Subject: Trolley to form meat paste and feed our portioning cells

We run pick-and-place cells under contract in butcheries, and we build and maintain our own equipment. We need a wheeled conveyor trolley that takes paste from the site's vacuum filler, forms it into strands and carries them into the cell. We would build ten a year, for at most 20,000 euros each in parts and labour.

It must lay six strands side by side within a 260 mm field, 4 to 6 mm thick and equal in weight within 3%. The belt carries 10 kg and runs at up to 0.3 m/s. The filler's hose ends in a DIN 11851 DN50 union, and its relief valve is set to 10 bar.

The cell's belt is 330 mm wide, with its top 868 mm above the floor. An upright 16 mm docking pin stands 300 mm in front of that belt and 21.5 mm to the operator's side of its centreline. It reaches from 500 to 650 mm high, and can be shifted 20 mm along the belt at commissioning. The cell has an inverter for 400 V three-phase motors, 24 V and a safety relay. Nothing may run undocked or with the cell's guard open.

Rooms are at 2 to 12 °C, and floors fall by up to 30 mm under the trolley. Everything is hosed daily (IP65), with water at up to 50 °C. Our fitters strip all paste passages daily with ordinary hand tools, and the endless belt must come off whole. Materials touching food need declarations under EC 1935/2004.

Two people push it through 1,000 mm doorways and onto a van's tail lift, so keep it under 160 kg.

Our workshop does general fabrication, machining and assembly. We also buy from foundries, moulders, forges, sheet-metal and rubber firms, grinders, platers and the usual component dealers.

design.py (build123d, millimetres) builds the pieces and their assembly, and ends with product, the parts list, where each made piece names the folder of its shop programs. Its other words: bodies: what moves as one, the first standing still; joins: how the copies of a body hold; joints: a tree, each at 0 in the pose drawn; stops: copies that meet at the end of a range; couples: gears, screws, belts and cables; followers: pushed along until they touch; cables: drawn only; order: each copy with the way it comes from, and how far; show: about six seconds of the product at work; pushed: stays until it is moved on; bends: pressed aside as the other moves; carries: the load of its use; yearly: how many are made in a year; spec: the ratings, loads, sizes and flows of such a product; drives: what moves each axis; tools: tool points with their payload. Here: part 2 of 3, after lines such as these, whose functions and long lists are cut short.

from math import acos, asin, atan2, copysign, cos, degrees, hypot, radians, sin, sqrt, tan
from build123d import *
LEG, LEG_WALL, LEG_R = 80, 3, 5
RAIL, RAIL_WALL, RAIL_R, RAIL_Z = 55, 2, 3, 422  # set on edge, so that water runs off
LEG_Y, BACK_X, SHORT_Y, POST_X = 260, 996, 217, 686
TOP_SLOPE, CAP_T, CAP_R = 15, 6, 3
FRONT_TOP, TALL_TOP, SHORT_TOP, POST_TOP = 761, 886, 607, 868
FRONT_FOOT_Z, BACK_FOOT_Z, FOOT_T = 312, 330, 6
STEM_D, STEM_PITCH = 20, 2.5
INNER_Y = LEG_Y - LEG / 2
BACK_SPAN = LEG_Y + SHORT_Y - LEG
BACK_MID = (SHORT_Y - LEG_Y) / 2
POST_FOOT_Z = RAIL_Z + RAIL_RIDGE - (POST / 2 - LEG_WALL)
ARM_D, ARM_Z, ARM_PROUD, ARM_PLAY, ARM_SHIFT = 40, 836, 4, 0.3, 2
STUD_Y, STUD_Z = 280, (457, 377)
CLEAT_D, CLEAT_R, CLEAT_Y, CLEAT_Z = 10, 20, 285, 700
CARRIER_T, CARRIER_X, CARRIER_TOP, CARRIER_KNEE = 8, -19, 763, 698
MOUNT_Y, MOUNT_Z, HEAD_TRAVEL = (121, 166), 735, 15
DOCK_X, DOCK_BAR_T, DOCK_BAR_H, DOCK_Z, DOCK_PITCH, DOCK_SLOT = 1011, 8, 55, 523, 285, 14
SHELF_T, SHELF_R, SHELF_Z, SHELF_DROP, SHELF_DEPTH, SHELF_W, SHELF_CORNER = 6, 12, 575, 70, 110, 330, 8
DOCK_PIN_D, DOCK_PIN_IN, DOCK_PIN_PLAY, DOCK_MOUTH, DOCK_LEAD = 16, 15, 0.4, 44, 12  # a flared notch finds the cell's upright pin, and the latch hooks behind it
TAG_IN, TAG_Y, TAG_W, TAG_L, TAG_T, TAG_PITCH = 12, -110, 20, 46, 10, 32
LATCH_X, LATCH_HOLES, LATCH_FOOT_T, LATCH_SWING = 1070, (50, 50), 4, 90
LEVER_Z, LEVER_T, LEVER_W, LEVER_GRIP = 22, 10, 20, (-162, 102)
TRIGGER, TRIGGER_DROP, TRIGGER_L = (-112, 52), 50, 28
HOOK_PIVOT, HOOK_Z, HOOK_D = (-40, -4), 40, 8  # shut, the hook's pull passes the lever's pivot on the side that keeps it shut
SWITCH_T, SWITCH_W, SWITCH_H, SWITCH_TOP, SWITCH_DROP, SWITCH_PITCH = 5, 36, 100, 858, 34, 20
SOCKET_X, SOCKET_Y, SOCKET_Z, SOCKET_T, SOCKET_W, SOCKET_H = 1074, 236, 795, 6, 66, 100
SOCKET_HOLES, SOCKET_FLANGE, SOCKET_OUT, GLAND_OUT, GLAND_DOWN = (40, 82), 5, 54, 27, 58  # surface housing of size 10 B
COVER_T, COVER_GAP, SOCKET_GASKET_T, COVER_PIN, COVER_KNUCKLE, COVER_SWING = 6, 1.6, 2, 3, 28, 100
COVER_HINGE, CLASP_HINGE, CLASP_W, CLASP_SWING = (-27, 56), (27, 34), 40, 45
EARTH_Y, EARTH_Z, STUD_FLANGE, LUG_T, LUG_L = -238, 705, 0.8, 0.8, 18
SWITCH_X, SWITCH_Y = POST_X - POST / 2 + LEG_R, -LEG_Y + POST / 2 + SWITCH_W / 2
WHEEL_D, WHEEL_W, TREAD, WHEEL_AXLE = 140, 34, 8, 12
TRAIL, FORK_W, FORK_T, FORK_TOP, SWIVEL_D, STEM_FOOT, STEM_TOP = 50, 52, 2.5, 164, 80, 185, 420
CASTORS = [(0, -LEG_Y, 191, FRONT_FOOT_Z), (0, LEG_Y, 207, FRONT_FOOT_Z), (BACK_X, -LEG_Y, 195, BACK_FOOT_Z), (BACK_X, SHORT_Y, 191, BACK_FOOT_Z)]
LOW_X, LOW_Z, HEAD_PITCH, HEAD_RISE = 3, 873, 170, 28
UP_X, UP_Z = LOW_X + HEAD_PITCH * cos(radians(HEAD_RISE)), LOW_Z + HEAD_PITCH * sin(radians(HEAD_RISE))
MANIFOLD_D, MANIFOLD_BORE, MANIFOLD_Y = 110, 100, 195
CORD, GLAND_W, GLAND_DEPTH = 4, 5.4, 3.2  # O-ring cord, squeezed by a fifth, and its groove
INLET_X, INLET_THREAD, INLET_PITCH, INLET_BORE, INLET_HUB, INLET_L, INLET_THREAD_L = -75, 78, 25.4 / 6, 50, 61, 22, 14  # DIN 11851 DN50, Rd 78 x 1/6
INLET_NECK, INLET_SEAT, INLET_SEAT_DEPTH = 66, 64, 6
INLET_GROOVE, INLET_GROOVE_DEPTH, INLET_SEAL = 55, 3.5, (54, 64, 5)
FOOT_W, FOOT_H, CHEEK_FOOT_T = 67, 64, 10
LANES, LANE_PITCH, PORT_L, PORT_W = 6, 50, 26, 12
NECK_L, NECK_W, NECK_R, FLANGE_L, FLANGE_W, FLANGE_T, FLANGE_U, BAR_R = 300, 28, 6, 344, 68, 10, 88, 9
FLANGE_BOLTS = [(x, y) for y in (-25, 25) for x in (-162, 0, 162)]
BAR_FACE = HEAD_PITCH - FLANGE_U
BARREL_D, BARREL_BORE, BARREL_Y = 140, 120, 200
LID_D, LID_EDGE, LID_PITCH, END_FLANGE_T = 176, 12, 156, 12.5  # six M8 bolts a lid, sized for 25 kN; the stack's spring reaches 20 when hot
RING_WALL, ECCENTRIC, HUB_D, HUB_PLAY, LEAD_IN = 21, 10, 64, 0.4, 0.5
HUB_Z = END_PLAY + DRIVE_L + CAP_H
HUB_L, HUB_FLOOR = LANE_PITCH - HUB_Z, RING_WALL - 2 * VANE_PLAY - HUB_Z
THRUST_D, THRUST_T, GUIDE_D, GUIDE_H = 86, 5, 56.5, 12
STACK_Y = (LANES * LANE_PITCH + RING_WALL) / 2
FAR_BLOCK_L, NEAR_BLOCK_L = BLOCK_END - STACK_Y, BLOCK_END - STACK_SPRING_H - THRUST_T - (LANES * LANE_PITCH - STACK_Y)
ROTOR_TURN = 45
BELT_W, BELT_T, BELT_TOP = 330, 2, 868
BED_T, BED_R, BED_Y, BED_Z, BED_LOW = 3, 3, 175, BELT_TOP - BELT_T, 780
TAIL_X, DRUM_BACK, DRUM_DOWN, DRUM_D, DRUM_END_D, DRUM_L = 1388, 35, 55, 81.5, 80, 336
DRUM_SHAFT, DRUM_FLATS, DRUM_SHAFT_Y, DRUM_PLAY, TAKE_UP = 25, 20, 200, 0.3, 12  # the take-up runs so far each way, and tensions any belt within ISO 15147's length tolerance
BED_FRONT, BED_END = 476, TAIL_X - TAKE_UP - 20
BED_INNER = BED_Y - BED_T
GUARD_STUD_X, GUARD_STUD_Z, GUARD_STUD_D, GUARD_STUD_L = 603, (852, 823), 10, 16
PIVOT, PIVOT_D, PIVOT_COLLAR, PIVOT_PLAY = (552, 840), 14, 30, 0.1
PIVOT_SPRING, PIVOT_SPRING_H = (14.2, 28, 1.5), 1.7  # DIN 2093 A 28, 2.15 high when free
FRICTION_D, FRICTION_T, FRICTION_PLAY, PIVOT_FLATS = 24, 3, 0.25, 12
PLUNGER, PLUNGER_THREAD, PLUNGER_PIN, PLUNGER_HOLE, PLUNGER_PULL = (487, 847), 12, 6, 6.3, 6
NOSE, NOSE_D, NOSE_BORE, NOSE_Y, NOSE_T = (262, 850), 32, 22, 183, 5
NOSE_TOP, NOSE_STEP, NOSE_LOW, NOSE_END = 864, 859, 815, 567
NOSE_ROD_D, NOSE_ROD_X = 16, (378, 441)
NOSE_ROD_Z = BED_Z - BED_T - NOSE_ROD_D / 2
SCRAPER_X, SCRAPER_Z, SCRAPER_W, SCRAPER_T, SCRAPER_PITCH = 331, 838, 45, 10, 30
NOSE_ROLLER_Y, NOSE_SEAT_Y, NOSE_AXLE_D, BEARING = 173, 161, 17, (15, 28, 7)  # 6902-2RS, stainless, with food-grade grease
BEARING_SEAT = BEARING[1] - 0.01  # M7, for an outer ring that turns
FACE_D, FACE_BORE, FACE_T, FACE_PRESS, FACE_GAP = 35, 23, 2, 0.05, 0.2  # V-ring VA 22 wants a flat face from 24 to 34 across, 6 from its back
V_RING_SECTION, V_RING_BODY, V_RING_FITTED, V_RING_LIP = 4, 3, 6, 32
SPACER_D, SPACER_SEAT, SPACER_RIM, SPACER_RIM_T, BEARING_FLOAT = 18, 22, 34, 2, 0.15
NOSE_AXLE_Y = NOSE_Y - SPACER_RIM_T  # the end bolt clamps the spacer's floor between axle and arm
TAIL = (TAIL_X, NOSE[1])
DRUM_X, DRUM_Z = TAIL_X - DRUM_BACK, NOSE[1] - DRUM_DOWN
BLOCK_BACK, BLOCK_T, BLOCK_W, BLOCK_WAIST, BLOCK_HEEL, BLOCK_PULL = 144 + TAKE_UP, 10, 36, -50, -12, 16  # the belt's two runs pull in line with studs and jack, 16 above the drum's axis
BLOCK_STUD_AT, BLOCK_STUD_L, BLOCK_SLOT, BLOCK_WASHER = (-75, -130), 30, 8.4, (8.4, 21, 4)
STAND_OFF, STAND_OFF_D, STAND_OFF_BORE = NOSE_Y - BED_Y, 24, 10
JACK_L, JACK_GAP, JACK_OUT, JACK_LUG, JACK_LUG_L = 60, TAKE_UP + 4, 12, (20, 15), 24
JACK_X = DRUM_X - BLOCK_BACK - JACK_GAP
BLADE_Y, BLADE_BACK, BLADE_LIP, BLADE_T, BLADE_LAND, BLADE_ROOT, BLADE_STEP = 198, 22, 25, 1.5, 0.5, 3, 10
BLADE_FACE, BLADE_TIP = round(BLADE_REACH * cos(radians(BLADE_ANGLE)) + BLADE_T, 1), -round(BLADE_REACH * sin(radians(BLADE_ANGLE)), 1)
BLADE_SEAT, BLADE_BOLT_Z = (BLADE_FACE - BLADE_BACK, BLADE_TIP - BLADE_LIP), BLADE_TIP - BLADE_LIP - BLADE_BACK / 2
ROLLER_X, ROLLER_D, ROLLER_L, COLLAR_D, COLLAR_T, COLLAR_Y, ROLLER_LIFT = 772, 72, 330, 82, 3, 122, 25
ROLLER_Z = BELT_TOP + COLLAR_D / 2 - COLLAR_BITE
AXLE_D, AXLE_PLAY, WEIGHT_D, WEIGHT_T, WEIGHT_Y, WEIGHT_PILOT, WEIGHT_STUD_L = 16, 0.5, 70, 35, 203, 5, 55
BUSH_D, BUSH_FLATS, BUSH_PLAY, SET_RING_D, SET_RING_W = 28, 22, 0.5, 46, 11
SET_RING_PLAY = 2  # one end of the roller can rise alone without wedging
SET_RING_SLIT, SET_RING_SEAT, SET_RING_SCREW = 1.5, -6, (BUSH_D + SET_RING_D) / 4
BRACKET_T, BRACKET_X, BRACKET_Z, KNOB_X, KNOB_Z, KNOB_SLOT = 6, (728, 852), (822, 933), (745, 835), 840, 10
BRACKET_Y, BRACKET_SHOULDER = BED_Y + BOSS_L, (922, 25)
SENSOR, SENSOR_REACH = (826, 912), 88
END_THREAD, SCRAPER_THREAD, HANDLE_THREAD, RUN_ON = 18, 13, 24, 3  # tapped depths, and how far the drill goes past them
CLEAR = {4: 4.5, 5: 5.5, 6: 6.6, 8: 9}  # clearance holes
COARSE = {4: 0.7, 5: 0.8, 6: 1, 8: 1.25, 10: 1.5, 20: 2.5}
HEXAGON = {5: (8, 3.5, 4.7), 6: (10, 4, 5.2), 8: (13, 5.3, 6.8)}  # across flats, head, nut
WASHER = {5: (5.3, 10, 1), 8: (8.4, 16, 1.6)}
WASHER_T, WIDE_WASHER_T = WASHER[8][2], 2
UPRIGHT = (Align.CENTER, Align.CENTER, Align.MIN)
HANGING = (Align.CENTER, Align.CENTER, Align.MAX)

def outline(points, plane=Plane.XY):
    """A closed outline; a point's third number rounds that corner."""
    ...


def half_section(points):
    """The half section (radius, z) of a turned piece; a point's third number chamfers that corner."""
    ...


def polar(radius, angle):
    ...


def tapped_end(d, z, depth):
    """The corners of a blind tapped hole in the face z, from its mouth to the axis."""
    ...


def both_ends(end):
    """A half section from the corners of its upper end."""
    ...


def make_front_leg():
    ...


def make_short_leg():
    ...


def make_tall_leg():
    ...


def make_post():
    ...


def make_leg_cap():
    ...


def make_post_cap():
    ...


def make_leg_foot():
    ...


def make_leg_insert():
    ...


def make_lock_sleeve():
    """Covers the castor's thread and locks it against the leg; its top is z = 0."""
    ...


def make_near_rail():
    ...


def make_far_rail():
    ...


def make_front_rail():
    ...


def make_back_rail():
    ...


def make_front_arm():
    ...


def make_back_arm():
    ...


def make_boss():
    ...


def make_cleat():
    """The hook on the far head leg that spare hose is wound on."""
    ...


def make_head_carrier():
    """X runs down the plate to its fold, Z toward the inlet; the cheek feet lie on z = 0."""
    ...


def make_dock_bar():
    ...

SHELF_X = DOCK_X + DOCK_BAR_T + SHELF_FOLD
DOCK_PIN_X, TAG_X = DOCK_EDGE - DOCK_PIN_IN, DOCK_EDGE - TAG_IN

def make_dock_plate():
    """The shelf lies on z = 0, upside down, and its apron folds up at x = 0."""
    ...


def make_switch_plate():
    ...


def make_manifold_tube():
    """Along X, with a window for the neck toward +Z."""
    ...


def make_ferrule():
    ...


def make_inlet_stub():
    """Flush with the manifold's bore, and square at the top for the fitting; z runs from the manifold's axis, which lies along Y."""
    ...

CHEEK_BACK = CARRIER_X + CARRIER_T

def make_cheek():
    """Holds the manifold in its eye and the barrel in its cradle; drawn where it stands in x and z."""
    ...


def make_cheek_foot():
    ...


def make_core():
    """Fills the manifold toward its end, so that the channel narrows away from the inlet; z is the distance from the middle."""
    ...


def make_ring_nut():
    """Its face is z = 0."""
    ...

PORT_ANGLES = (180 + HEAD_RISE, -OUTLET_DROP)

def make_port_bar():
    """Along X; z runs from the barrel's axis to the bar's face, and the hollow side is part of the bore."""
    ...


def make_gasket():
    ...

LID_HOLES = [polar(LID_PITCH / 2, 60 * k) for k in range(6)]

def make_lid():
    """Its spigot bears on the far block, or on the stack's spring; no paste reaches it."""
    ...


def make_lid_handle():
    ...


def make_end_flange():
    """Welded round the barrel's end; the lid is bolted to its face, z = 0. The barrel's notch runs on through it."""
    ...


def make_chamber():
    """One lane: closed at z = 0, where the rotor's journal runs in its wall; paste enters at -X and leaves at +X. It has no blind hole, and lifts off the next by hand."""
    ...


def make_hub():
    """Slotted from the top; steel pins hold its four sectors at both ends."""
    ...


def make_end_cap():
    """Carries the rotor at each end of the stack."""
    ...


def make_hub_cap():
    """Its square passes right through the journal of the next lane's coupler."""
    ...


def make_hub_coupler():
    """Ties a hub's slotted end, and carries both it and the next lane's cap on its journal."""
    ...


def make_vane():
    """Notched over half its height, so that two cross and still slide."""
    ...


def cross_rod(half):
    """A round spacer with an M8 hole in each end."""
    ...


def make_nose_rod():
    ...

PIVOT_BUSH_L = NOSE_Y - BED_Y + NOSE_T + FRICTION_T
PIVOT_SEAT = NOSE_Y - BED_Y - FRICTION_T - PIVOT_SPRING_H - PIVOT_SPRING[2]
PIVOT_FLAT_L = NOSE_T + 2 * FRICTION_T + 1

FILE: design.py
def make_pivot_bush():
    """Bolted fast to the bed; its collar backs the springs, and its flats keep the friction washers from turning."""
    journal = (PIVOT_D - PIVOT_PLAY) / 2
    with BuildPart() as part:
        revolve(half_section([(4.25, 0), (PIVOT_COLLAR / 2, 0), (PIVOT_COLLAR / 2, PIVOT_SEAT, 0.5), (journal, PIVOT_SEAT), (journal, PIVOT_BUSH_L, 0.3), (4.25, PIVOT_BUSH_L)]), Axis.Z)
        with Locations(*[(s * (PIVOT_FLATS + PIVOT_D) / 2, 0, PIVOT_BUSH_L) for s in (-1, 1)]):
            Box(PIVOT_D, PIVOT_D, PIVOT_FLAT_L, align=HANGING, mode=Mode.SUBTRACT)
    return part.part


def make_friction_washer():
    with BuildPart() as part:
        with BuildSketch():
            Circle(FRICTION_D / 2)
        extrude(amount=FRICTION_T)
        with BuildSketch():
            Circle((PIVOT_D - PIVOT_PLAY + FRICTION_PLAY) / 2)
            Rectangle(PIVOT_FLATS + FRICTION_PLAY, FRICTION_D, mode=Mode.INTERSECT)
        extrude(amount=FRICTION_T, mode=Mode.SUBTRACT)
    return part.part


def make_nose_arm():
    """Drawn where it stands in x and z."""
    tip = NOSE[0] - (NOSE_TOP - NOSE[1])
    with BuildPart() as part:
        extrude(outline([(tip, NOSE_LOW, 18), (NOSE_END, NOSE_LOW, 4), (NOSE_END, NOSE_STEP, 4), (BED_FRONT - 6, NOSE_STEP), (BED_FRONT - 8, NOSE_TOP), (tip, NOSE_TOP, NOSE_TOP - NOSE[1] - 1)]), amount=NOSE_T)
        with BuildSketch():
            with Locations(NOSE, *[(x, NOSE_ROD_Z) for x in NOSE_ROD_X]):
                Circle(CLEAR[8] / 2)
            with Locations((SCRAPER_X, SCRAPER_Z)), GridLocations(SCRAPER_PITCH, 0, 2, 1):
                SlotCenterToCenter(6, CLEAR[5], rotation=90)
            with Locations(PLUNGER):
                Circle(PLUNGER_THREAD / 2 + 0.15)
            with Locations(PIVOT):
                Circle(PIVOT_D / 2)
        extrude(amount=NOSE_T, mode=Mode.SUBTRACT)
    return part.part


def make_scraper():
    """Ties the nose together and guards its nip; let down in its slots, it wipes the inside of the returning belt."""
    with BuildPart() as part:
        Box(SCRAPER_W, SCRAPER_T, 2 * NOSE_Y)
        with Locations((0, 0, NOSE_Y), (0, 0, -NOSE_Y)), GridLocations(SCRAPER_PITCH, 0, 2, 1):
            Cylinder(2.5, 2 * SCRAPER_THREAD, mode=Mode.SUBTRACT)
            Cylinder((5 - COARSE[5]) / 2, 2 * (SCRAPER_THREAD + RUN_ON), mode=Mode.SUBTRACT)
    return part.part


def make_nose_axle():
    seat, shoulder = BEARING[0] - 0.01, NOSE_SEAT_Y - BEARING_FLOAT  # g6: the inner rings stand still, and float between shoulder and spacer
    end = [(NOSE_AXLE_D / 2, shoulder), (seat / 2, shoulder), (seat / 2, NOSE_AXLE_Y, 0.5), *tapped_end(8, NOSE_AXLE_Y, END_THREAD)]
    with BuildPart() as part:
        revolve(both_ends(end), Axis.Z)
    return part.part


def make_nose_roller():
    end = [(NOSE_D / 2, NOSE_ROLLER_Y), (BEARING_SEAT / 2, NOSE_ROLLER_Y, 0.5), (BEARING_SEAT / 2, NOSE_SEAT_Y), (NOSE_BORE / 2, NOSE_SEAT_Y)]
    with BuildPart() as part:
        revolve(both_ends(end), Axis.Z)
    return part.part


FACE_SPIGOT = NOSE_ROLLER_Y - NOSE_SEAT_Y - BEARING[2] - FACE_GAP


def make_roller_cap():
    """Pressed into the roller in front of the bearing; the V-ring's lip runs on its polished face, z = 0."""
    spigot, end = (BEARING_SEAT + FACE_PRESS) / 2, FACE_T + FACE_SPIGOT
    with BuildPart() as part:
        revolve(half_section([(FACE_BORE / 2, 0), (FACE_D / 2, 0, 0.3), (FACE_D / 2, FACE_T, 0.3), (spigot, FACE_T), (spigot, end, 0.5), (FACE_BORE / 2, end)]), Axis.Z)
    return part.part


SPACER_L = NOSE_Y - NOSE_SEAT_Y - BEARING[2] - BEARING_FLOAT


def make_nose_spacer():
    """A cup over the axle's end: it holds the bearing's inner ring and keeps the V-ring still; z = 0 lies on the arm."""
    bore, hole = BEARING[0] / 2 + 0.05, CLEAR[8] / 2
    with BuildPart() as part:
        revolve(half_section([(hole, 0), (SPACER_RIM / 2, 0), (SPACER_RIM / 2, SPACER_RIM_T, 0.5), (SPACER_SEAT / 2, SPACER_RIM_T),
                              (SPACER_SEAT / 2, SPACER_L - 1.5, 1), (SPACER_D / 2, SPACER_L - 1.5), (SPACER_D / 2, SPACER_L, 0.3), (bore, SPACER_L), (bore, SPACER_RIM_T), (hole, SPACER_RIM_T)]), Axis.Z)
    return part.part


def make_take_up_block():
    """Carries the drum by its flats, at the origin, the tail nose and, in a step of its edge, the blade; so all three keep their places as the jack takes the belt up"""
    (x, z), low, high, head = BLADE_SEAT, BLOCK_PULL - BLOCK_W / 2, BLOCK_PULL + BLOCK_W / 2, NOSE_TOP - NOSE[1]
    edge = [(-BLOCK_BACK, low, 3), (BLOCK_WAIST, low, 20), (BLOCK_HEEL, z - BLADE_BACK, 8), (x, z - BLADE_BACK), (x, z), (x + BLADE_STEP, z),
            (DRUM_BACK + head, DRUM_DOWN - head, 20), (DRUM_BACK + head, DRUM_DOWN + head, head - 1), (DRUM_BACK - 2 * head, DRUM_DOWN + head, 20), (BLOCK_WAIST, high, 20), (-BLOCK_BACK, high, 3)]
    with BuildPart() as part:
        extrude(outline(edge), amount=BLOCK_T)
        with BuildSketch():
            RectangleRounded(DRUM_SHAFT + DRUM_PLAY, DRUM_FLATS + DRUM_PLAY, 3)
            with Locations((DRUM_BACK, DRUM_DOWN)):
                Circle(BLOCK_SLOT / 2)
            with Locations(*[(at, BLOCK_PULL) for at in BLOCK_STUD_AT]):
                SlotCenterToCenter(2 * TAKE_UP, BLOCK_SLOT)
        extrude(amount=BLOCK_T, mode=Mode.SUBTRACT)
        with Locations(Plane.YZ.offset(x) * Pos(BLADE_BOLT_Z, BLOCK_T / 2)):
            Hole(2.5, SCRAPER_THREAD)
            Hole((5 - COARSE[5]) / 2, SCRAPER_THREAD + RUN_ON)
    return part.part


def make_block_spacer():
    """Stands a take-up block off the bed, so that the gap can be hosed"""
    with BuildPart() as part:
        revolve(half_section([(STAND_OFF_BORE / 2, 0), (STAND_OFF_D / 2, 0), (STAND_OFF_D / 2, STAND_OFF, 0.5), (STAND_OFF_BORE / 2, STAND_OFF)]), Axis.Z)
    return part.part


def make_jack_lug():
    """Welded to the bed at x = 0; the jack screw runs through it along Z"""
    with BuildPart() as part:
        Box(*JACK_LUG, JACK_LUG_L, align=(Align.MIN, Align.CENTER, Align.MIN))
        with Locations((JACK_OUT, 0)):
            Hole(3)
    return part.part


def make_belt_blade():
    """Scrapes the belt on the drum, below the hand-over. Along X, its edge at y = 0; the thin lip is its spring, and scrapings run down the flat face z = 0"""
    back, bevel = BLADE_LIP + BLADE_BACK, BLADE_T - BLADE_LAND
    with BuildPart() as part:
        extrude(outline([(bevel, 0), (back, 0), (back, BLADE_BACK), (BLADE_LIP, BLADE_BACK), (BLADE_LIP, BLADE_T, BLADE_ROOT), (0, BLADE_T), (0, bevel)], Plane.YZ), amount=BLADE_Y, both=True)
        with Locations((0, back - BLADE_BACK / 2)), GridLocations(2 * NOSE_Y + BLOCK_T, 0, 2, 1):
            Hole(CLEAR[5] / 2)
    return part.part


def make_roller_bracket():
    """Drawn where it stands in x and z."""
    (x0, x1), (z0, z1), half, floor = BRACKET_X, BRACKET_Z, (BUSH_FLATS + BUSH_PLAY) / 2, ROLLER_Z - BUSH_D / 2
    with BuildPart() as part:
        extrude(outline([(x0, z0, 4), (x1, z0, 4), (x1, *BRACKET_SHOULDER), (ROLLER_X + half, z1, 3), (ROLLER_X + half, floor, 3), (ROLLER_X - half, floor, 3), (ROLLER_X - half, z1, 3), (x0, z1, 4)]), amount=BRACKET_T)
        with BuildSketch():
            with Locations(*[(x, KNOB_Z) for x in KNOB_X]):
                SlotCenterToCenter(KNOB_SLOT, CLEAR[6], rotation=90)
            with Locations(SENSOR):
                Circle(6)
        extrude(amount=BRACKET_T, mode=Mode.SUBTRACT)
    return part.part


def make_hold_down_roller():
    end = [(ROLLER_D / 2, COLLAR_Y - COLLAR_T / 2), (COLLAR_D / 2, COLLAR_Y - COLLAR_T / 2), (COLLAR_D / 2, COLLAR_Y + COLLAR_T / 2), (ROLLER_D / 2, COLLAR_Y + COLLAR_T / 2),
           (ROLLER_D / 2, ROLLER_L / 2, 1), ((AXLE_D + AXLE_PLAY) / 2, ROLLER_L / 2)]
    with BuildPart() as part:
        revolve(both_ends(end), Axis.Z)
    return part.part


def make_roller_axle():
    return cross_rod(WEIGHT_Y + WEIGHT_PILOT)


BUSH_L = WEIGHT_Y - ROLLER_L / 2 - BUSH_PLAY
BUSH_FLAT_L = WEIGHT_Y - BRACKET_Y + SET_RING_PLAY


def make_slide_bush():
    """Its flats slide in the bracket's slot; z = 0 lies on the weight."""
    bore = AXLE_D / 2 - 0.05
    with BuildPart() as part:
        revolve(half_section([(bore, 0, 0.5), (BUSH_D / 2, 0), (BUSH_D / 2, -BUSH_L, 0.5), (bore, -BUSH_L, 0.5)]), Axis.Z)
        with Locations(*[(s * (BUSH_FLATS + BUSH_D) / 2, 0) for s in (-1, 1)]):
            Box(BUSH_D, BUSH_D, BUSH_FLAT_L, align=HANGING, mode=Mode.SUBTRACT)
    return part.part


def make_end_weight():
    pilot = AXLE_D / 2 + 0.1
    with BuildPart() as part:
        revolve(half_section([(pilot, 0, 0.5), (WEIGHT_D / 2, 0, 1), (WEIGHT_D / 2, WEIGHT_T, 1), (CLEAR[8] / 2, WEIGHT_T), (CLEAR[8] / 2, WEIGHT_PILOT), (pilot, WEIGHT_PILOT)]), Axis.Z)
    return part.part


# ================================================================ bought: standard parts
def hexagon(across_flats, height):
    corner = across_flats / sqrt(3)
    with BuildPart() as part:
        with BuildSketch():
            RegularPolygon(corner, 6)
        extrude(amount=height)
        revolve(half_section([(0, 0), (corner + 0.1, 0), (corner + 0.1, height, corner - across_flats / 2 + 0.2), (0, height)]), Axis.Z, mode=Mode.INTERSECT)
    return part.part


def make_bolt(d, length):
    with BuildPart() as part:
        add(hexagon(*HEXAGON[d][:2]))
        revolve(half_section([(0, 0), (d / 2, 0), (d / 2, -length, 0.6), (0, -length)]), Axis.Z)
    return part.part


def make_cap_screw(d, length):
    with BuildPart() as part:
        revolve(half_section([(0, d), (0.875 * d, d, 0.4), (0.875 * d, 0), (d / 2, 0), (d / 2, -length, 0.4), (0, -length)]), Axis.Z)
        with BuildSketch(Plane.XY.offset(d)):
            RegularPolygon(0.375 * d, 6, major_radius=False)
        extrude(amount=-0.55 * d, mode=Mode.SUBTRACT)
    return part.part


def make_nut(d, across_flats=None, height=None):
    with BuildPart() as part:
        add(hexagon(across_flats or HEXAGON[d][0], height or HEXAGON[d][2]))
        Hole(d / 2)
    return part.part


def make_dome_nut(d):
    dome = 0.475 * HEXAGON[d][0]
    with BuildPart() as part:
        add(hexagon(HEXAGON[d][0], 0.8 * d))
        revolve(outline([(0, 0), (dome, 0), (dome, 2 * d, dome - 0.3), (0, 2 * d)], Plane.XZ), Axis.Z)
        Cylinder(d / 2, 1.2 * d, align=UPRIGHT, mode=Mode.SUBTRACT)
    return part.part


def make_ring(bore, outside, height):
    with BuildPart() as part:
        Cylinder(outside / 2, height, align=UPRIGHT)
        Hole(bore / 2)
    return part.part


def make_pin(d, length, align=UPRIGHT):
    with BuildPart() as part:
        Cylinder(d / 2, length, align=align)
        chamfer(part.edges().filter_by(GeomType.CIRCLE), d / 12)
    return part.part


def make_weld_stud(d, length):
    flange = d / 2 + 0.75
    with BuildPart() as part:
        revolve(half_section([(0, 0), (flange, 0), (flange, STUD_FLANGE), (d / 2, STUD_FLANGE), (d / 2, length, 0.5), (0, length)]), Axis.Z)
    return part.part


def make_earth_lug():
    """The wire leaves along -Y."""
    with BuildPart() as part:
        with BuildSketch():
            Circle(6)
            Rectangle(5, LUG_L, align=(Align.CENTER, Align.MAX))
            Circle(3.2, mode=Mode.SUBTRACT)
        extrude(amount=LUG_T)
        with Locations(Plane.XZ * Pos(0, 3, LUG_L)):
            Cylinder(2.6, 8, align=HANGING)
    return part.part


def make_guard_stud():
    with BuildPart() as part:
        revolve(half_section([(0, 0), (GUARD_STUD_D / 2, 0), (GUARD_STUD_D / 2, GUARD_STUD_L, 0.5), (3, GUARD_STUD_L), (3, GUARD_STUD_L - 9), (0, GUARD_STUD_L - 9)]), Axis.Z)
    return part.part


def make_o_ring(bore):
    with BuildPart() as part:
        Torus((bore + CORD) / 2, CORD / 2)
    return part.part


def make_v_ring():
    """As stretched over the spacer, its back at z = 0; its lip presses on the roller's cap."""
    seat, lip = SPACER_SEAT / 2 - 0.2, V_RING_FITTED + 0.4
    body = seat + V_RING_SECTION
    with BuildPart() as part:
        revolve(half_section([(seat, 0), (body, 0), (body, V_RING_BODY), (seat + 2, V_RING_BODY + 0.6), (V_RING_LIP / 2, lip - 1), (V_RING_LIP / 2 - 0.6, lip), (seat, V_RING_BODY + 1.6)]), Axis.Z)
    return part.part


def make_disc_spring(bore, outside, thickness, height):
    """As fitted; its inner edge stands on z = 0."""
    with BuildPart() as part:
        revolve(half_section([(bore / 2, 0), (outside / 2, height - thickness), (outside / 2, height), (bore / 2, thickness)]), Axis.Z)
    return part.part


# ================================================================ bought: castor, trailing toward +X
def make_castor_stem():
    top, r = FORK_TOP + 4, SWIVEL_D / 2
    with BuildPart() as part:
        revolve(outline([(0, FORK_TOP - 9), (24, FORK_TOP - 9), (24, FORK_TOP - FORK_T - 0.1), (10, FORK_TOP - FORK_T - 0.1), (10, top + 0.1), (r, top + 0.1), (r, top + 8, 5), (r - 8, top + 8), (r - 10, top + 11), (r - 13, top + 11),
                         (STEM_D / 2 + 4, STEM_FOOT), (STEM_D / 2, STEM_FOOT), (STEM_D / 2, STEM_TOP), (0, STEM_TOP)], Plane.XZ), Axis.Z)
    return part.part


def fork_plan(inset):
    r, half = SWIVEL_D / 2 - 3 - inset, FORK_W / 2 - inset
    with BuildSketch() as sketch:
        Circle(r)
        Polygon((0.24 * r, -0.97 * r), (58, -half), (170, -half), (170, half), (58, half), (0.24 * r, 0.97 * r), align=None)
    return sketch.sketch


def make_castor_fork():
    axle = WHEEL_D / 2
    side = [(-SWIVEL_D / 2, FORK_TOP), (-SWIVEL_D / 2, FORK_TOP - 14), (TRAIL - 10, axle - 15, 14), (TRAIL + 17, axle - 15, 12), (TRAIL + 20, 116, 8), (138, 131, 3), (141, 144), (82, FORK_TOP)]
    room = [(-SWIVEL_D, 0), (170, 0), (170, 131), (141, 144 - FORK_T), (82, FORK_TOP - FORK_T), (-SWIVEL_D, FORK_TOP - FORK_T)]
    with BuildPart() as hollow:
        extrude(fork_plan(FORK_T), amount=FORK_TOP)
        extrude(outline(room, Plane.XZ), amount=SWIVEL_D, both=True, mode=Mode.INTERSECT)
    with BuildPart() as part:
        extrude(fork_plan(0), amount=FORK_TOP)
        extrude(outline(side, Plane.XZ), amount=SWIVEL_D, both=True, mode=Mode.INTERSECT)
        add(hollow.part, mode=Mode.SUBTRACT)
        with Locations((0, 0, FORK_TOP)):
            Cylinder(SWIVEL_D / 2 - 4, 4, align=UPRIGHT)  # ball race
            Cylinder(10.1, 20, mode=Mode.SUBTRACT)
        with Locations((60, 0, FORK_TOP)):
            Cylinder(4.5, 10, mode=Mode.SUBTRACT)
        with Locations((81, 0, FORK_TOP)):  # the seam between fork and brake housing
            Box(1, SWIVEL_D, 2, mode=Mode.SUBTRACT)
        with Locations((119, 0, 153)):
            Box(30, 28, 16, mode=Mode.SUBTRACT)
        extrude(outline([(92, 159), (108, 149), (112, 166, 5), (98, 173, 6)], Plane.XZ), amount=14, both=True)  # release lever
        extrude(outline([(105, 152), (105, 148), (142, 137), (143, 141)], Plane.XZ), amount=13, both=True)
        with BuildSketch(Plane((138, 0, 138), z_dir=(-0.4, 0, 1), x_dir=(1, 0, 0.4))):  # pedal
            with Locations((11, 0)):
                RectangleRounded(24, FORK_W, 9)
        extrude(amount=3)
        with Locations(Plane.XZ * Pos(TRAIL, axle)):
            Cylinder(WHEEL_AXLE / 2, FORK_W)
            Cylinder(4, FORK_W + 22)
        for side in (-1, 1):
            with Locations(outward(side, TRAIL, FORK_W / 2, axle)):
                add(hexagon(15, 8))
    return part.part


def make_castor_wheel():
    rim, hub = WHEEL_D / 2 - TREAD, FORK_W / 2 - FORK_T - 0.2
    half = [(WHEEL_AXLE / 2 + 0.05, hub), (14, hub), (17, 7), (rim - 14, 6), (rim - 4, WHEEL_W / 2), (rim, WHEEL_W / 2)]
    with BuildPart() as part:
        revolve(both_ends(half), Axis.Z)
    return part.part

def make_castor_tyre():
    rim = WHEEL_D / 2 - TREAD
    with BuildPart() as part:
        revolve(outline([(rim, -WHEEL_W / 2), (WHEEL_D / 2, -WHEEL_W / 2, 6), (WHEEL_D / 2, WHEEL_W / 2, 6), (rim, WHEEL_W / 2)], Plane.XZ), Axis.Z)
    return part.part


# ================================================================ bought: fittings
def make_inlet_fitting():
    """DIN 11851 DN50 male part with its DIN 405 round thread; its face is z = 0."""
    crest, root, seat = INLET_THREAD / 2, (INLET_THREAD - INLET_PITCH) / 2, -INLET_SEAT_DEPTH
    ribs = [p for k in range(3) for z in [-1.2 - k * INLET_PITCH] for p in ((root, z - 0.55), (crest, z - 1.12, 1), (crest, z - 3.11, 1), (root, z - 3.68))]
    with BuildPart() as part:
        revolve(outline([(INLET_BORE / 2, seat), (INLET_GROOVE / 2, seat), (INLET_GROOVE / 2, seat - INLET_GROOVE_DEPTH), (INLET_SEAT / 2, seat - INLET_GROOVE_DEPTH), (INLET_SEAT / 2, seat),
                         (INLET_SEAT / 2 + 2, 0), (root, 0), *ribs, (root, -INLET_THREAD_L), (INLET_HUB / 2, -INLET_THREAD_L, 2), (INLET_HUB / 2, -INLET_L), (INLET_BORE / 2, -INLET_L)], Plane.XZ), Axis.Z)
    return part.part


def make_t_handle():
    with BuildPart() as part:
        Cone(13, 11, 34, align=UPRIGHT)
        for side in (-1, 1):
            with BuildSketch(Plane.YZ):
                with Locations((0, 37)):
                    RectangleRounded(23, 20, 6)
            with BuildSketch(Plane.YZ.offset(side * 49)):
                with Locations((0, 39)):
                    RectangleRounded(17, 15, 6)
            loft()
        Cylinder(5, 20, align=HANGING)
    return part.part


def make_set_ring():
    """A slit collar, which guides the hold-down roller between the brackets."""
    with BuildPart() as part:
        with BuildSketch():
            Circle(SET_RING_D / 2)
            Circle(BUSH_D / 2, mode=Mode.SUBTRACT)
            Rectangle(SET_RING_SLIT, SET_RING_D, align=(Align.CENTER, Align.MIN), mode=Mode.SUBTRACT)
            with Locations((SET_RING_SEAT, SET_RING_SCREW - 4)):
                Rectangle(SET_RING_D, SET_RING_D, align=(Align.MAX, Align.MIN), mode=Mode.SUBTRACT)
        extrude(amount=SET_RING_W / 2, both=True)
        with Locations(Plane.YZ * Pos(SET_RING_SCREW, 0)):
            Cylinder(CLEAR[4] / 2, SET_RING_D, align=HANGING, mode=Mode.SUBTRACT)
            Cylinder(2, SET_RING_D, align=UPRIGHT, mode=Mode.SUBTRACT)
    return part.part


def make_star_knob():
    with BuildPart() as part:
        with BuildSketch(Plane.XY.offset(11)):
            Circle(18)
            with PolarLocations(21, 5):
                Circle(8.5, mode=Mode.SUBTRACT)
        extrude(amount=10)
        Cone(7, 9, 11, align=UPRIGHT)
        Cylinder(3, 16, align=HANGING)
    return part.part


def make_plunger_body():
    with BuildPart() as part:
        add(hexagon(17, 8))
        Cylinder(PLUNGER_THREAD / 2, NOSE_T + 6, align=HANGING)
        Cylinder(6, 14, align=UPRIGHT)
        Hole(PLUNGER_PIN / 2 + 0.03)
    return part.part


def make_plunger_knob():
    tip = BED_INNER - NOSE_Y - NOSE_T - 1
    with BuildPart() as part:
        revolve(outline([(0, tip), (PLUNGER_PIN / 2 - 0.5, tip), (PLUNGER_PIN / 2, tip + 0.5), (PLUNGER_PIN / 2, 14), (7, 14), (7, 28, 6), (12.5, 36), (12.5, 42, 2), (0, 43)], Plane.XZ), Axis.Z)
    return part.part


def make_belt():
    wheels = [(Vector(*NOSE), NOSE_D / 2), (Vector(DRUM_X, DRUM_Z), DRUM_D / 2), (Vector(*TAIL), NOSE_D / 2)]
    runs = [degrees(atan2((b - a).Y, (b - a).X) - acos((r - s) / (b - a).length)) for (a, r), (b, s) in zip(wheels, wheels[1:] + wheels[:1])]  # the way that each run faces
    with BuildPart() as part:
        with BuildSketch():
            for grow, mode in ((BELT_T, Mode.ADD), (0, Mode.SUBTRACT)):
                wraps = [[at + Vector(*polar(r + grow, on + k * ((off - on) % 360) / 2)) for k in range(3)] for (at, r), on, off in zip(wheels, runs[-1:] + runs, runs)]
                with BuildLine():
                    for wrap, after in zip(wraps, wraps[1:] + wraps[:1]):
                        ThreePointArc(*wrap)
                        Line(wrap[-1], after[0])
                make_face(mode=mode)
        extrude(amount=BELT_W / 2, both=True)
    return part.part


def make_drum_stator():
    """Shaft, winding and planetary gear; the lead leaves by the gland at +Z"""
    r = DRUM_SHAFT / 2
    with BuildPart() as part:
        revolve(half_section([(0, -DRUM_SHAFT_Y), (r, -DRUM_SHAFT_Y, 0.5), (r, -110), (29, -110), (29, -40), (35, -40), (35, 120), (r, 120), (r, DRUM_SHAFT_Y, 0.5), (6.5, DRUM_SHAFT_Y), (6.5, DRUM_SHAFT_Y + 14, 2), (0, DRUM_SHAFT_Y + 14)]), Axis.Z)
        with Locations(*[(0, y * (DRUM_FLATS + DRUM_SHAFT) / 2, z * (NOSE_Y - DRUM_PLAY + DRUM_SHAFT)) for y in (-1, 1) for z in (-1, 1)]):
            Box(2 * DRUM_SHAFT, DRUM_SHAFT, 2 * DRUM_SHAFT, mode=Mode.SUBTRACT)
    return part.part


def make_drum_shell():
    """Crowned: its outer quarters taper."""
    bore, inside = DRUM_SHAFT / 2 + 0.05, DRUM_D / 2 - 3
    crown = [(DRUM_END_D / 2, -DRUM_L / 2, 1), (DRUM_D / 2, -DRUM_L / 4), (DRUM_D / 2, DRUM_L / 4), (DRUM_END_D / 2, DRUM_L / 2, 1)]
    with BuildPart() as part:
        revolve(half_section([*crown, (bore, DRUM_L / 2), (bore, 120.1), (inside, 120.1), (inside, -110.1), (bore, -110.1), (bore, -DRUM_L / 2)]), Axis.Z)
    return part.part


def make_latch_base():
    """The lever swings level on its upright pin; one peg stops it both shut and open."""
    top, peg = LEVER_Z + LEVER_T + 0.1, LEVER_W / 2 + 5
    with BuildPart() as part:
        with BuildSketch():
            RectangleRounded(LATCH_HOLES[0] + 16, LATCH_HOLES[1] + 16, 6)
            with GridLocations(*LATCH_HOLES, 2, 2):
                Circle(CLEAR[6] / 2, mode=Mode.SUBTRACT)
        extrude(amount=LATCH_FOOT_T)
        revolve(half_section([(0, 0), (12, 0), (12, LEVER_Z), (6, LEVER_Z), (6, top), (9, top), (9, top + 3, 1), (0, top + 3)]), Axis.Z)
        with Locations((peg, peg)):
            Cylinder(5, top, align=UPRIGHT)
    return part.part


def make_latch_lever():
    """Carries the hook's pin, which it swings past centre."""
    (x, z), top, eye = LEVER_GRIP, LEVER_Z + LEVER_T, HOOK_Z - HOOK_D / 2
    with BuildPart() as part:
        with BuildSketch(Plane.XY.offset(LEVER_Z)):
            Circle(14)
            with Locations((-20, 0)):
                RectangleRounded(88, LEVER_W, 4)
            Circle(6.05, mode=Mode.SUBTRACT)
        extrude(amount=LEVER_T)
        extrude(outline([(-54, LEVER_Z), (-54, top), (x + 35, z + 3, 20), (x - 12, z + 5), (x - 12, z - 5), (x + 30, z - 7, 10), (-62, LEVER_Z, 4)], Plane.XZ), amount=5, both=True)
        extrude(outline([(TRIGGER[0] - 2, TRIGGER[1] + 2), (TRIGGER[0] + 2, TRIGGER[1] - 2), (-92, 62), (-96, 66)], Plane.XZ), amount=4, both=True)  # trigger of the safety catch
        with Locations(HOOK_PIVOT):
            add(Solid.revolve(half_section([(0, top), (6, top), (6, eye), (4, eye), (4, eye + HOOK_D + 0.1), (6, eye + HOOK_D + 0.1), (6, eye + HOOK_D + 3, 1), (0, eye + HOOK_D + 3)]), 360, Axis.Z))
    return part.part


def make_latch_hook():
    """Reaches behind the cell's pin; the lever draws it 22 in, and its nut sets the length."""
    (x, y), pin, bow = HOOK_PIVOT, DOCK_PIN_X - LATCH_X, (DOCK_PIN_D + HOOK_D) / 2
    with BuildPart() as part:
        with BuildLine() as path:
            FilletPolyline((x + 6, y, HOOK_Z), (x + 36, y, HOOK_Z), (pin - 20, -bow, HOOK_Z), (pin, -bow, HOOK_Z), radius=15)
            ThreePointArc((pin, -bow, HOOK_Z), (pin + bow, 0, HOOK_Z), (pin, bow, HOOK_Z))
        with BuildSketch(Plane(path.line @ 0, z_dir=path.line % 0)):
            Circle(HOOK_D / 2 - 0.1)
        sweep(path=path.line)
        with Locations((x, y, HOOK_Z)):
            Cylinder(9, HOOK_D)
            Hole(4.05)
        with Locations(Plane.YZ.offset(x + 12) * Pos(y, HOOK_Z)):
            add(hexagon(11, 6))
    return part.part


def make_latch_grip():
    x, z = LEVER_GRIP
    with BuildPart() as part:
        with Locations(Plane((x, 0, z), z_dir=(-1, 0, 0.04))):
            add(Solid.revolve(outline([(0, 0), (9, 0, 2), (14, 70, 40), (13, 92, 11), (0, 92)], Plane.XZ), 360, Axis.Z))
        add(make_latch_lever(), mode=Mode.SUBTRACT)
    return part.part


def make_latch_trigger():
    """The red tab that frees the lever."""
    x, z = polar(-1, TRIGGER_DROP)
    with BuildPart() as part:
        with BuildSketch(Plane((TRIGGER[0], 0, TRIGGER[1]), x_dir=(0, 1, 0), z_dir=(x, 0, z)).offset(-3)):
            RectangleRounded(18, 10, 4)
        extrude(amount=TRIGGER_L)
        fillet(part.faces().sort_by(Axis.Z)[0].edges(), 3)
        add(make_latch_lever(), mode=Mode.SUBTRACT)
    return part.part


def make_dock_tag():
    """The cell's reader finds it only while the trolley is home"""
    with BuildPart() as part:
        with BuildSketch():
            RectangleRounded(TAG_W, TAG_L, 3)
            with GridLocations(0, TAG_PITCH, 1, 2):
                Circle(CLEAR[5] / 2, mode=Mode.SUBTRACT)
        extrude(amount=TAG_T)
    return part.part


def make_switch_head():
    """Y runs up the switch from its screws; z = 0 lies on the plate."""
    with BuildPart() as part:
        with BuildSketch():
            with Locations((0, -1)):
                RectangleRounded(31, 46, 3)
            with GridLocations(SWITCH_PITCH, 0, 2, 1):
                Circle(CLEAR[4] / 2, mode=Mode.SUBTRACT)
        extrude(amount=28)
        with Locations((0, 0, 28)), GridLocations(SWITCH_PITCH, 0, 2, 1):
            Hole(3.8, 8)
    return part.part


def make_switch_body():
    with BuildPart() as part:
        with BuildSketch():
            with Locations((0, -49)):
                RectangleRounded(25, 50, 3)
        extrude(amount=24)
    return part.part


def make_switch_sensor():
    """Reads the coded actuator on the guard."""
    with BuildPart() as part:
        with Locations((0, 22, 14)):
            Cylinder(5, 6, rotation=(-90, 0, 0), align=UPRIGHT)
        with Locations((0, 30, 14)):
            Cylinder(6, 20)
    return part.part


def make_photocell():
    """Looks sideways out of its tip, along -Y, down on the belt; it needs no reflector."""
    with BuildPart() as part:
        revolve(half_section([(0, -SENSOR_REACH), (5.25, -SENSOR_REACH, 1), (5.25, -BRACKET_T - 8), (6, -BRACKET_T - 8), (6, 20), (0, 20)]), Axis.Z)
        with Locations((0, -5, 7 - SENSOR_REACH)):
            Box(12, 3, 8, mode=Mode.SUBTRACT)
    return part.part


def make_sensor_plug():
    """An angled M12 plug; the lead leaves along Y."""
    with BuildPart() as part:
        Cylinder(7.5, 22, align=UPRIGHT)
        with Locations((0, 0, 14)):
            Cone(7, 4.5, 26, rotation=(-90, 0, 0), align=UPRIGHT)
        Cylinder(6, 6, align=UPRIGHT, mode=Mode.SUBTRACT)
    return part.part


SOCKET_BODY, SOCKET_MOUTH = (SOCKET_HOLES[0] + 3, SOCKET_HOLES[1] - 10), (SOCKET_HOLES[0] - 5, SOCKET_HOLES[1] - 18)
COVER_Z = SOCKET_OUT + COVER_GAP


def make_dock_socket():
    """The trolley's leads end here, through the gland at -Y; the cell's lead plugs into the keyed mouth at +Z. Cover and clasp swing on its two pins."""
    with BuildPart() as part:
        with BuildSketch():
            RectangleRounded(SOCKET_HOLES[0] + 12, SOCKET_HOLES[1] + 11, 4)
            with GridLocations(*SOCKET_HOLES, 2, 2):
                Circle(CLEAR[5] / 2, mode=Mode.SUBTRACT)
        extrude(amount=SOCKET_FLANGE)
        with BuildSketch():
            RectangleRounded(*SOCKET_BODY, 6)
        extrude(amount=SOCKET_OUT)
        with BuildSketch(Plane.XY.offset(SOCKET_OUT)):
            RectangleRounded(*SOCKET_MOUTH, 3)
            with Locations((SOCKET_HOLES[0] / 2 - 4, 0)):
                Rectangle(6, 4, mode=Mode.SUBTRACT)
        extrude(amount=-14, mode=Mode.SUBTRACT)
        with Locations(Plane.XZ * Pos(0, GLAND_OUT, GLAND_DOWN)):
            Cylinder(12, GLAND_DOWN / 2, align=HANGING)
        for (x, z), between in ((COVER_HINGE, COVER_KNUCKLE), (CLASP_HINGE, CLASP_W)):
            wall, lug = copysign(SOCKET_BODY[0] / 2, x), copysign(4, x)
            for side in (-1, 1):
                extrude(outline([(wall, z - 14), (x + lug, z - 4), (x + lug, z + 4, 3), (x - lug, z + 4, 3), (x - lug, z - 4), (wall, z - 4)], Plane.XZ.offset(side * (between / 2 + 2.2))), amount=2, both=True)
            with Locations(Plane.XZ * Pos(x, z)):
                Cylinder(COVER_PIN / 2, between + 4)
    return part.part


def make_socket_gasket():
    """On the socket's rim; the cell's hood or the cover squeezes it"""
    with BuildPart() as part:
        with BuildSketch(Plane.XY.offset(SOCKET_OUT)):
            RectangleRounded(*SOCKET_BODY, 6)
            RectangleRounded(*SOCKET_MOUTH, 3, mode=Mode.SUBTRACT)
        extrude(amount=SOCKET_GASKET_T)
    return part.part


def make_socket_cover():
    """Shuts the socket while the trolley is unplugged and hosed"""
    x, z = COVER_HINGE
    with BuildPart() as part:
        with BuildSketch(Plane.XY.offset(COVER_Z)):
            RectangleRounded(SOCKET_BODY[0] + 1, SOCKET_BODY[1] + 1, 6.5)
        extrude(amount=COVER_T)
        chamfer(part.edges().group_by(Axis.Z)[-1], 1)
        with Locations((CLASP_HINGE[0], 0, COVER_Z + COVER_T)):  # its lip ends over the clasp's pin, so that the gasket can't push the clasp off
            Box(10, CLASP_W, COVER_T - 2, align=(Align.MAX, Align.CENTER, Align.MAX))
        extrude(outline([(x - 4, z - 4, 3.9), (x + 4, z - 4, 3.9), (x + 4, COVER_Z + 1), (x + 10, COVER_Z + 1), (x + 10, COVER_Z + COVER_T), (x - 4, COVER_Z + COVER_T, 5)], Plane.XZ), amount=COVER_KNUCKLE / 2, both=True)
        with Locations(Plane.XZ * Pos(x, z)):
            Hole(COVER_PIN / 2 + 0.05)
    return part.part


def make_socket_clasp():
    """The locking lever: it draws the cover, or the cell's hood, down on the gasket"""
    (x, z), top = CLASP_HINGE, COVER_Z + COVER_T
    with BuildPart() as part:
        extrude(outline([(x - 4, z - 4, 3.9), (x + 4, z - 4, 3.9), (x + 4, top), (x + 13, top + 8), (x + 11, top + 10), (x + 2, top + 3), (x - 6, top + 3, 1), (x - 6, top, 1),
                         (x + 1, top), (x + 1, z + 10), (x - 4, z + 4)], Plane.XZ), amount=CLASP_W / 2, both=True)
        with Locations(Plane.XZ * Pos(x, z)):
            Hole(COVER_PIN / 2 + 0.05)
    return part.part


# ================================================================ places
SIDES = (-1, 1)  # the cable side first


def outward(side, x, y, z, turn=0):
    """At y from the middle on that side, with Z pointing outward."""
    return Pos(x, side * y, z) * Rot(-90 * side, 0, 0) * Rot(0, 0, turn)


def both_sides(x, y, z, turn=0):
    return [outward(s, x, y, z, turn) for s in SIDES]


def side_plates(y, thickness):
    """For plates that are drawn where they stand in x and z."""
    return [Pos(0, at, 0) * Rot(90, 0, 0) for at in (-y, y + thickness)]


def across(x, z, y=0, turn=0):
    return Pos(x, y, z) * Rot(90, 0, 0) * Rot(0, 0, turn)


def along_x(way, x, y, z):
    return Location(Plane((x, y, z), x_dir=(0, way, 0), z_dir=(way, 0, 0)))


def spoke(x, z, angle):
    """On a cylinder's axis: X along it, Z leaving it at that angle."""
    a, b = polar(1, angle)
    return Location(Plane((x, 0, z), x_dir=(0, 1, 0), z_dir=(a, 0, b)))


def on_edge(start, end):
    """A rail between two points in plan."""
    way = (Vector(*end) - Vector(*start)).normalized()
    return Location(Plane((Vector(*start) + Vector(*end)) / 2 + Vector(0, 0, RAIL_Z), x_dir=(0, 0, 1), z_dir=way)) * Rot(0, 0, -45)


def lifted(places, height):
    return [p * Pos(0, 0, height) for p in places]


LEG_TOPS = [Pos(0, s * LEG_Y, FRONT_TOP) for s in SIDES] + [Pos(BACK_X, -LEG_Y, TALL_TOP) * Rot(0, 0, 90), Pos(BACK_X, SHORT_Y, SHORT_TOP) * Rot(0, 0, -90)]
FEET = [Pos(x, y, z) for x, y, _, z in CASTORS]
SWIVELS = [Pos(x, y, 0) * Rot(0, 0, turn) for x, y, turn, _ in CASTORS]
WHEELS = [p * Pos(TRAIL, 0, WHEEL_D / 2) * Rot(90, 0, 0) for p in SWIVELS]
LEG_STUDS = [along_x(-1, -LEG / 2, s * STUD_Y, z) for s in SIDES for z in STUD_Z]
DOCK_BOLTS = [along_x(-1, DOCK_X, BACK_MID + s * DOCK_PITCH / 2, DOCK_Z) for s in SIDES]
DOCK_NUTS = [along_x(1, DOCK_X + DOCK_BAR_T + SHELF_T, BACK_MID + s * DOCK_PITCH / 2, DOCK_Z) for s in SIDES]
LATCH = Pos(LATCH_X, BACK_MID, SHELF_Z)
SWITCH = along_x(-1, SWITCH_X, SWITCH_Y, SWITCH_TOP - SWITCH_DROP)
TAG = Pos(TAG_X, BACK_MID + TAG_Y, SHELF_Z)
SOCKET = outward(-1, SOCKET_X, SOCKET_Y, SOCKET_Z)
EARTH = along_x(1, BACK_X + LEG / 2, EARTH_Y, EARTH_Z)
MOUNTS = [s * y for s in SIDES for y in MOUNT_Y]
HEAD_BOLTS = [along_x(-1, CARRIER_X, y, MOUNT_Z) for y in MOUNTS]
HEAD_NUTS = [along_x(1, CHEEK_BACK + CHEEK_FOOT_T, y, MOUNT_Z) for y in MOUNTS]
MANIFOLD = spoke(LOW_X, LOW_Z, HEAD_RISE)
PORTS = [spoke(UP_X, UP_Z, angle) for angle in PORT_ANGLES]
FLANGE_SEATS = [p * Pos(x, y, BAR_FACE + FLANGE_T) for p in PORTS for x, y in FLANGE_BOLTS]
LIDS = [outward(s, UP_X, BARREL_Y, UP_Z, 90 + 90 * s) for s in SIDES]  # both flanges' notches point down
LID_SEATS = [p * Pos(x, y, LID_EDGE) for p in LIDS for x, y in LID_HOLES]
RINGS = [across(UP_X, UP_Z, STACK_Y - k * LANE_PITCH) for k in range(LANES)]
HUBS = [p * Pos(0, -ECCENTRIC, HUB_Z) * Rot(0, 0, ROTOR_TURN) for p in RINGS]
HUB_ENDS = [p * Pos(0, 0, HUB_L) * Rot(180, 0, 0) for p in HUBS]
NEAR_BLOCK = RINGS[-1] * Pos(0, 0, LANE_PITCH)
SPRING_SEAT = NEAR_BLOCK * Pos(0, 0, NEAR_BLOCK_L + THRUST_T)
VANES = [p * Pos(0, 0, (RING_WALL + LANE_PITCH) / 2 - HUB_Z) * Rot(0, 0, 90 * k) * Pos(ECCENTRIC, 0) * Rot(180 * k, 0, 0) for p in HUBS for k in (0, 1)]
NOSE_OUT = NOSE_Y + NOSE_T
NOSE_RODS = [p for x in NOSE_ROD_X for p in both_sides(x, NOSE_OUT, NOSE_ROD_Z)]
SCRAPER_BOLTS = [p for s in SIDES for p in both_sides(SCRAPER_X + s * SCRAPER_PITCH / 2, NOSE_OUT, SCRAPER_Z)]
PIVOTS = both_sides(PIVOT[0], BED_Y, PIVOT[1], 90)
PIVOT_BOLTS = lifted(PIVOTS, PIVOT_BUSH_L)
PIVOT_SPRINGS = [p * Rot(180, 0, 0) for top in (PIVOT_SPRING_H, PIVOT_SPRING_H + PIVOT_SPRING[2]) for p in lifted(PIVOTS, PIVOT_SEAT + top)]  # nested, their inner edges on the washer
ROLLER_ENDS = [p for x, z in (NOSE, TAIL) for p in both_sides(x, 0, z)]
TAIL_BOLTS = both_sides(TAIL_X, NOSE_Y + BLOCK_T, TAIL[1])
ARM_BOLTS = [outward(1, x, BED_Y, ARM_Z) for x in (POST_X, BACK_X)]
BLOCK_STUDS = [p for x in BLOCK_STUD_AT for p in both_sides(DRUM_X + x, BED_Y, DRUM_Z + BLOCK_PULL)]
JACK_LUGS = [Location(Plane((JACK_X, s * BED_Y, DRUM_Z + BLOCK_PULL), x_dir=(0, s, 0), z_dir=(-1, 0, 0))) for s in SIDES]
JACKS = [p * Pos(JACK_OUT, 0) for p in JACK_LUGS]
BLADE = Location(Plane((DRUM_X + BLADE_FACE, 0, DRUM_Z + BLADE_TIP), x_dir=(0, 1, 0), z_dir=(-1, 0, 0)))
BLADE_BOLTS = [along_x(1, DRUM_X + BLADE_FACE, s * (NOSE_Y + BLOCK_T / 2), DRUM_Z + BLADE_BOLT_Z) for s in SIDES]
BED_BOSSES = [p for x in KNOB_X for p in both_sides(x, BED_Y, KNOB_Z)]
SET_RINGS = [across(ROLLER_X, ROLLER_Z, s * (BRACKET_Y - SET_RING_PLAY - SET_RING_W / 2)) for s in SIDES]
WEIGHT_BOLT, WEIGHT_NUT = both_sides(ROLLER_X, WEIGHT_Y + WEIGHT_T, ROLLER_Z)
PHOTOCELL = outward(-1, SENSOR[0], BRACKET_Y + BRACKET_T, SENSOR[1])

if __name__ == "__main__":
    front_leg, leg_cap, leg_foot, leg_insert, lock_sleeve, boss = make_front_leg(), make_leg_cap(), make_leg_foot(), make_leg_insert(), make_lock_sleeve(), make_boss()
    castor_stem, castor_fork, castor_wheel, castor_tyre = make_castor_stem(), make_castor_fork(), make_castor_wheel(), make_castor_tyre()
    ferrule, cheek, cheek_foot, core, ring_nut, t_handle = make_ferrule(), make_cheek(), make_cheek_foot(), make_core(), make_ring_nut(), make_t_handle()
    port_bar, gasket, lid, lid_handle = make_port_bar(), make_gasket(), make_lid(), make_lid_handle()
    end_flange = make_end_flange()
    chamber, hub, hub_cap, hub_coupler, end_cap, vane = make_chamber(), make_hub(), make_hub_cap(), make_hub_coupler(), make_end_cap(), make_vane()
    pivot_bush, friction_washer, pivot_spring, nose_arm, nose_rod = make_pivot_bush(), make_friction_washer(), make_disc_spring(*PIVOT_SPRING, PIVOT_SPRING_H), make_nose_arm(), make_nose_rod()
    nose_axle, nose_roller, roller_cap, nose_spacer, v_ring = make_nose_axle(), make_nose_roller(), make_roller_cap(), make_nose_spacer(), make_v_ring()
    plunger_body, plunger_knob, take_up_block, block_spacer, star_knob = make_plunger_body(), make_plunger_knob(), make_take_up_block(), make_block_spacer(), make_star_knob()
    roller_bracket, slide_bush, set_ring, end_weight = make_roller_bracket(), make_slide_bush(), make_set_ring(), make_end_weight()
    inner_ring, outer_ring = make_ring(BEARING[0], 19.2, BEARING[2]), make_ring(19.65, *BEARING[1:])
    core_seal, block_seal, m5x10, m4x16 = make_o_ring(92), make_o_ring(112), make_cap_screw(5, 10), make_cap_screw(4, 16)
    m8x20, m8x25, m8x30, m6x10, m6x60, m5x16, m5x35, m4x25 = make_bolt(8, 20), make_bolt(8, 25), make_bolt(8, 30), make_bolt(6, 10), make_bolt(6, JACK_L), make_bolt(5, 16), make_bolt(5, 35), make_cap_screw(4, 25)
    washer, small_washer, wide_washer = make_ring(*WASHER[8]), make_ring(*WASHER[5]), make_ring(8.4, 24, WIDE_WASHER_T)
    nut, plunger_nut, dome_nut, small_dome_nut = make_nut(6), make_nut(PLUNGER_THREAD, 18, 6), make_dome_nut(8), make_dome_nut(6)
    leg_stud, guard_stud, block_stud, jack_lug, block_washer = make_pin(6, 25, HANGING), make_guard_stud(), make_weld_stud(8, BLOCK_STUD_L), make_jack_lug(), make_ring(*BLOCK_WASHER)
    assembly = Compound(children=[
        *[Pos(0, s * LEG_Y, FRONT_FOOT_Z + FOOT_T) * front_leg for s in SIDES],  # Front leg
        Pos(BACK_X, -LEG_Y, BACK_FOOT_Z + FOOT_T) * Rot(0, 0, 90) * make_tall_leg(),  # Tall leg-1
        Pos(BACK_X, SHORT_Y, BACK_FOOT_Z + FOOT_T) * Rot(0, 0, -90) * make_short_leg(),  # Short leg-1
        Pos(POST_X, -LEG_Y, POST_FOOT_Z) * Rot(0, 0, 90) * make_post(),  # Post-1
        *[p * Rot(0, -TOP_SLOPE, 0) * leg_cap for p in LEG_TOPS],  # Leg cap
        Pos(POST_X, -LEG_Y, POST_TOP) * Rot(0, 0, 90) * Rot(0, -TOP_SLOPE, 0) * make_post_cap(),  # Post cap-1
        *[p * leg_foot for p in FEET],  # Leg foot
        *[p * leg_insert for p in FEET],  # Leg insert

        on_edge((LEG / 2, -LEG_Y), (BACK_X - LEG / 2, -LEG_Y)) * make_near_rail(),  # Near rail-1
        on_edge((LEG / 2, LEG_Y), (BACK_X - LEG / 2, SHORT_Y)) * make_far_rail(),  # Far rail-1
        on_edge((0, -INNER_Y), (0, INNER_Y)) * make_front_rail(),  # Front rail-1
        on_edge((BACK_X, -INNER_Y), (BACK_X, BACK_SPAN - INNER_Y)) * make_back_rail(),  # Back rail-1
        Location(Plane((CHEEK_BACK, 0, CARRIER_KNEE), x_dir=(0, 0, -1), z_dir=(-1, 0, 0))) * make_head_carrier(),  # Head carrier-1
        along_x(1, DOCK_X, BACK_MID, DOCK_Z) * make_dock_bar(),  # Dock bar-1
        Pos(SHELF_X, BACK_MID, SHELF_Z) * Rot(0, 180, 0) * make_dock_plate(),  # Dock plate-1
        outward(1, POST_X, BED_INNER, ARM_Z) * make_front_arm(),  # Front arm-1
        outward(1, BACK_X, BED_INNER, ARM_Z) * make_back_arm(),  # Back arm-1
        *[p * boss for p in LEG_STUDS + BED_BOSSES],  # Boss
        across(LEG / 2 + CLEAT_D / 2, CLEAT_Z, CLEAT_Y) * make_cleat(),  # Cleat-1
        along_x(-1, SWITCH_X + SWITCH_T, SWITCH_Y, SWITCH_TOP - SWITCH_H / 2) * make_switch_plate(),  # Switch plate-1
        *[p * leg_stud for p in lifted(LEG_STUDS, 26)],  # Leg stud
        *[p * nut for p in lifted(LEG_STUDS, 15) + lifted(JACKS, JACK_LUG_L)],  # Lock nut
        *[p * small_dome_nut for p in lifted(LEG_STUDS, 15 + HEXAGON[6][2])],  # Stud nut
        *[p * lock_sleeve for p in FEET],  # Lock sleeve
        *[p * castor_stem for p in SWIVELS],  # Castor stem
        *[p * castor_fork for p in SWIVELS],  # Castor fork
        *[p * castor_wheel for p in WHEELS],  # Castor wheel
        *[p * castor_tyre for p in WHEELS],  # Castor tyre
        *[p * washer for p in DOCK_BOLTS + DOCK_NUTS],  # Dock washer
        *[p * m8x25 for p in lifted(DOCK_BOLTS, WASHER_T)],  # Dock bolt
        *[p * dome_nut for p in lifted(DOCK_NUTS, WASHER_T)],  # Dock nut
        LATCH * make_latch_base(),  # Latch base-1
        LATCH * make_latch_lever(),  # Latch lever-1
        LATCH * make_latch_hook(),  # Latch hook-1
        LATCH * make_latch_grip(),  # Latch grip-1
        LATCH * make_latch_trigger(),  # Latch trigger-1
        *[LATCH * Pos(0, 0, LATCH_FOOT_T) * p * m6x10 for p in GridLocations(*LATCH_HOLES, 2, 2)],  # Latch bolt
        TAG * make_dock_tag(),  # Dock tag-1
        *[TAG * Pos(0, s * TAG_PITCH / 2, TAG_T) * m5x16 for s in SIDES],  # Tag bolt
        SWITCH * make_switch_head(),  # Switch head-1
        SWITCH * make_switch_body(),  # Switch body-1
        SWITCH * make_switch_sensor(),  # Switch sensor-1
        *[SWITCH * Pos(s * SWITCH_PITCH / 2, 0, 20) * m4x25 for s in SIDES],  # Switch screw
        MANIFOLD * make_manifold_tube(),  # Manifold tube-1
        *[p * ferrule for p in both_sides(LOW_X, MANIFOLD_Y, LOW_Z)],  # Ferrule
        Pos(LOW_X, 0, LOW_Z) * Rot(0, -90, 0) * make_inlet_stub(),  # Inlet stub-1
        along_x(-1, INLET_X, 0, LOW_Z) * make_inlet_fitting(),  # Inlet fitting-1
        along_x(-1, INLET_X + INLET_SEAT_DEPTH + INLET_GROOVE_DEPTH, 0, LOW_Z) * make_ring(*INLET_SEAL),  # Inlet seal-1
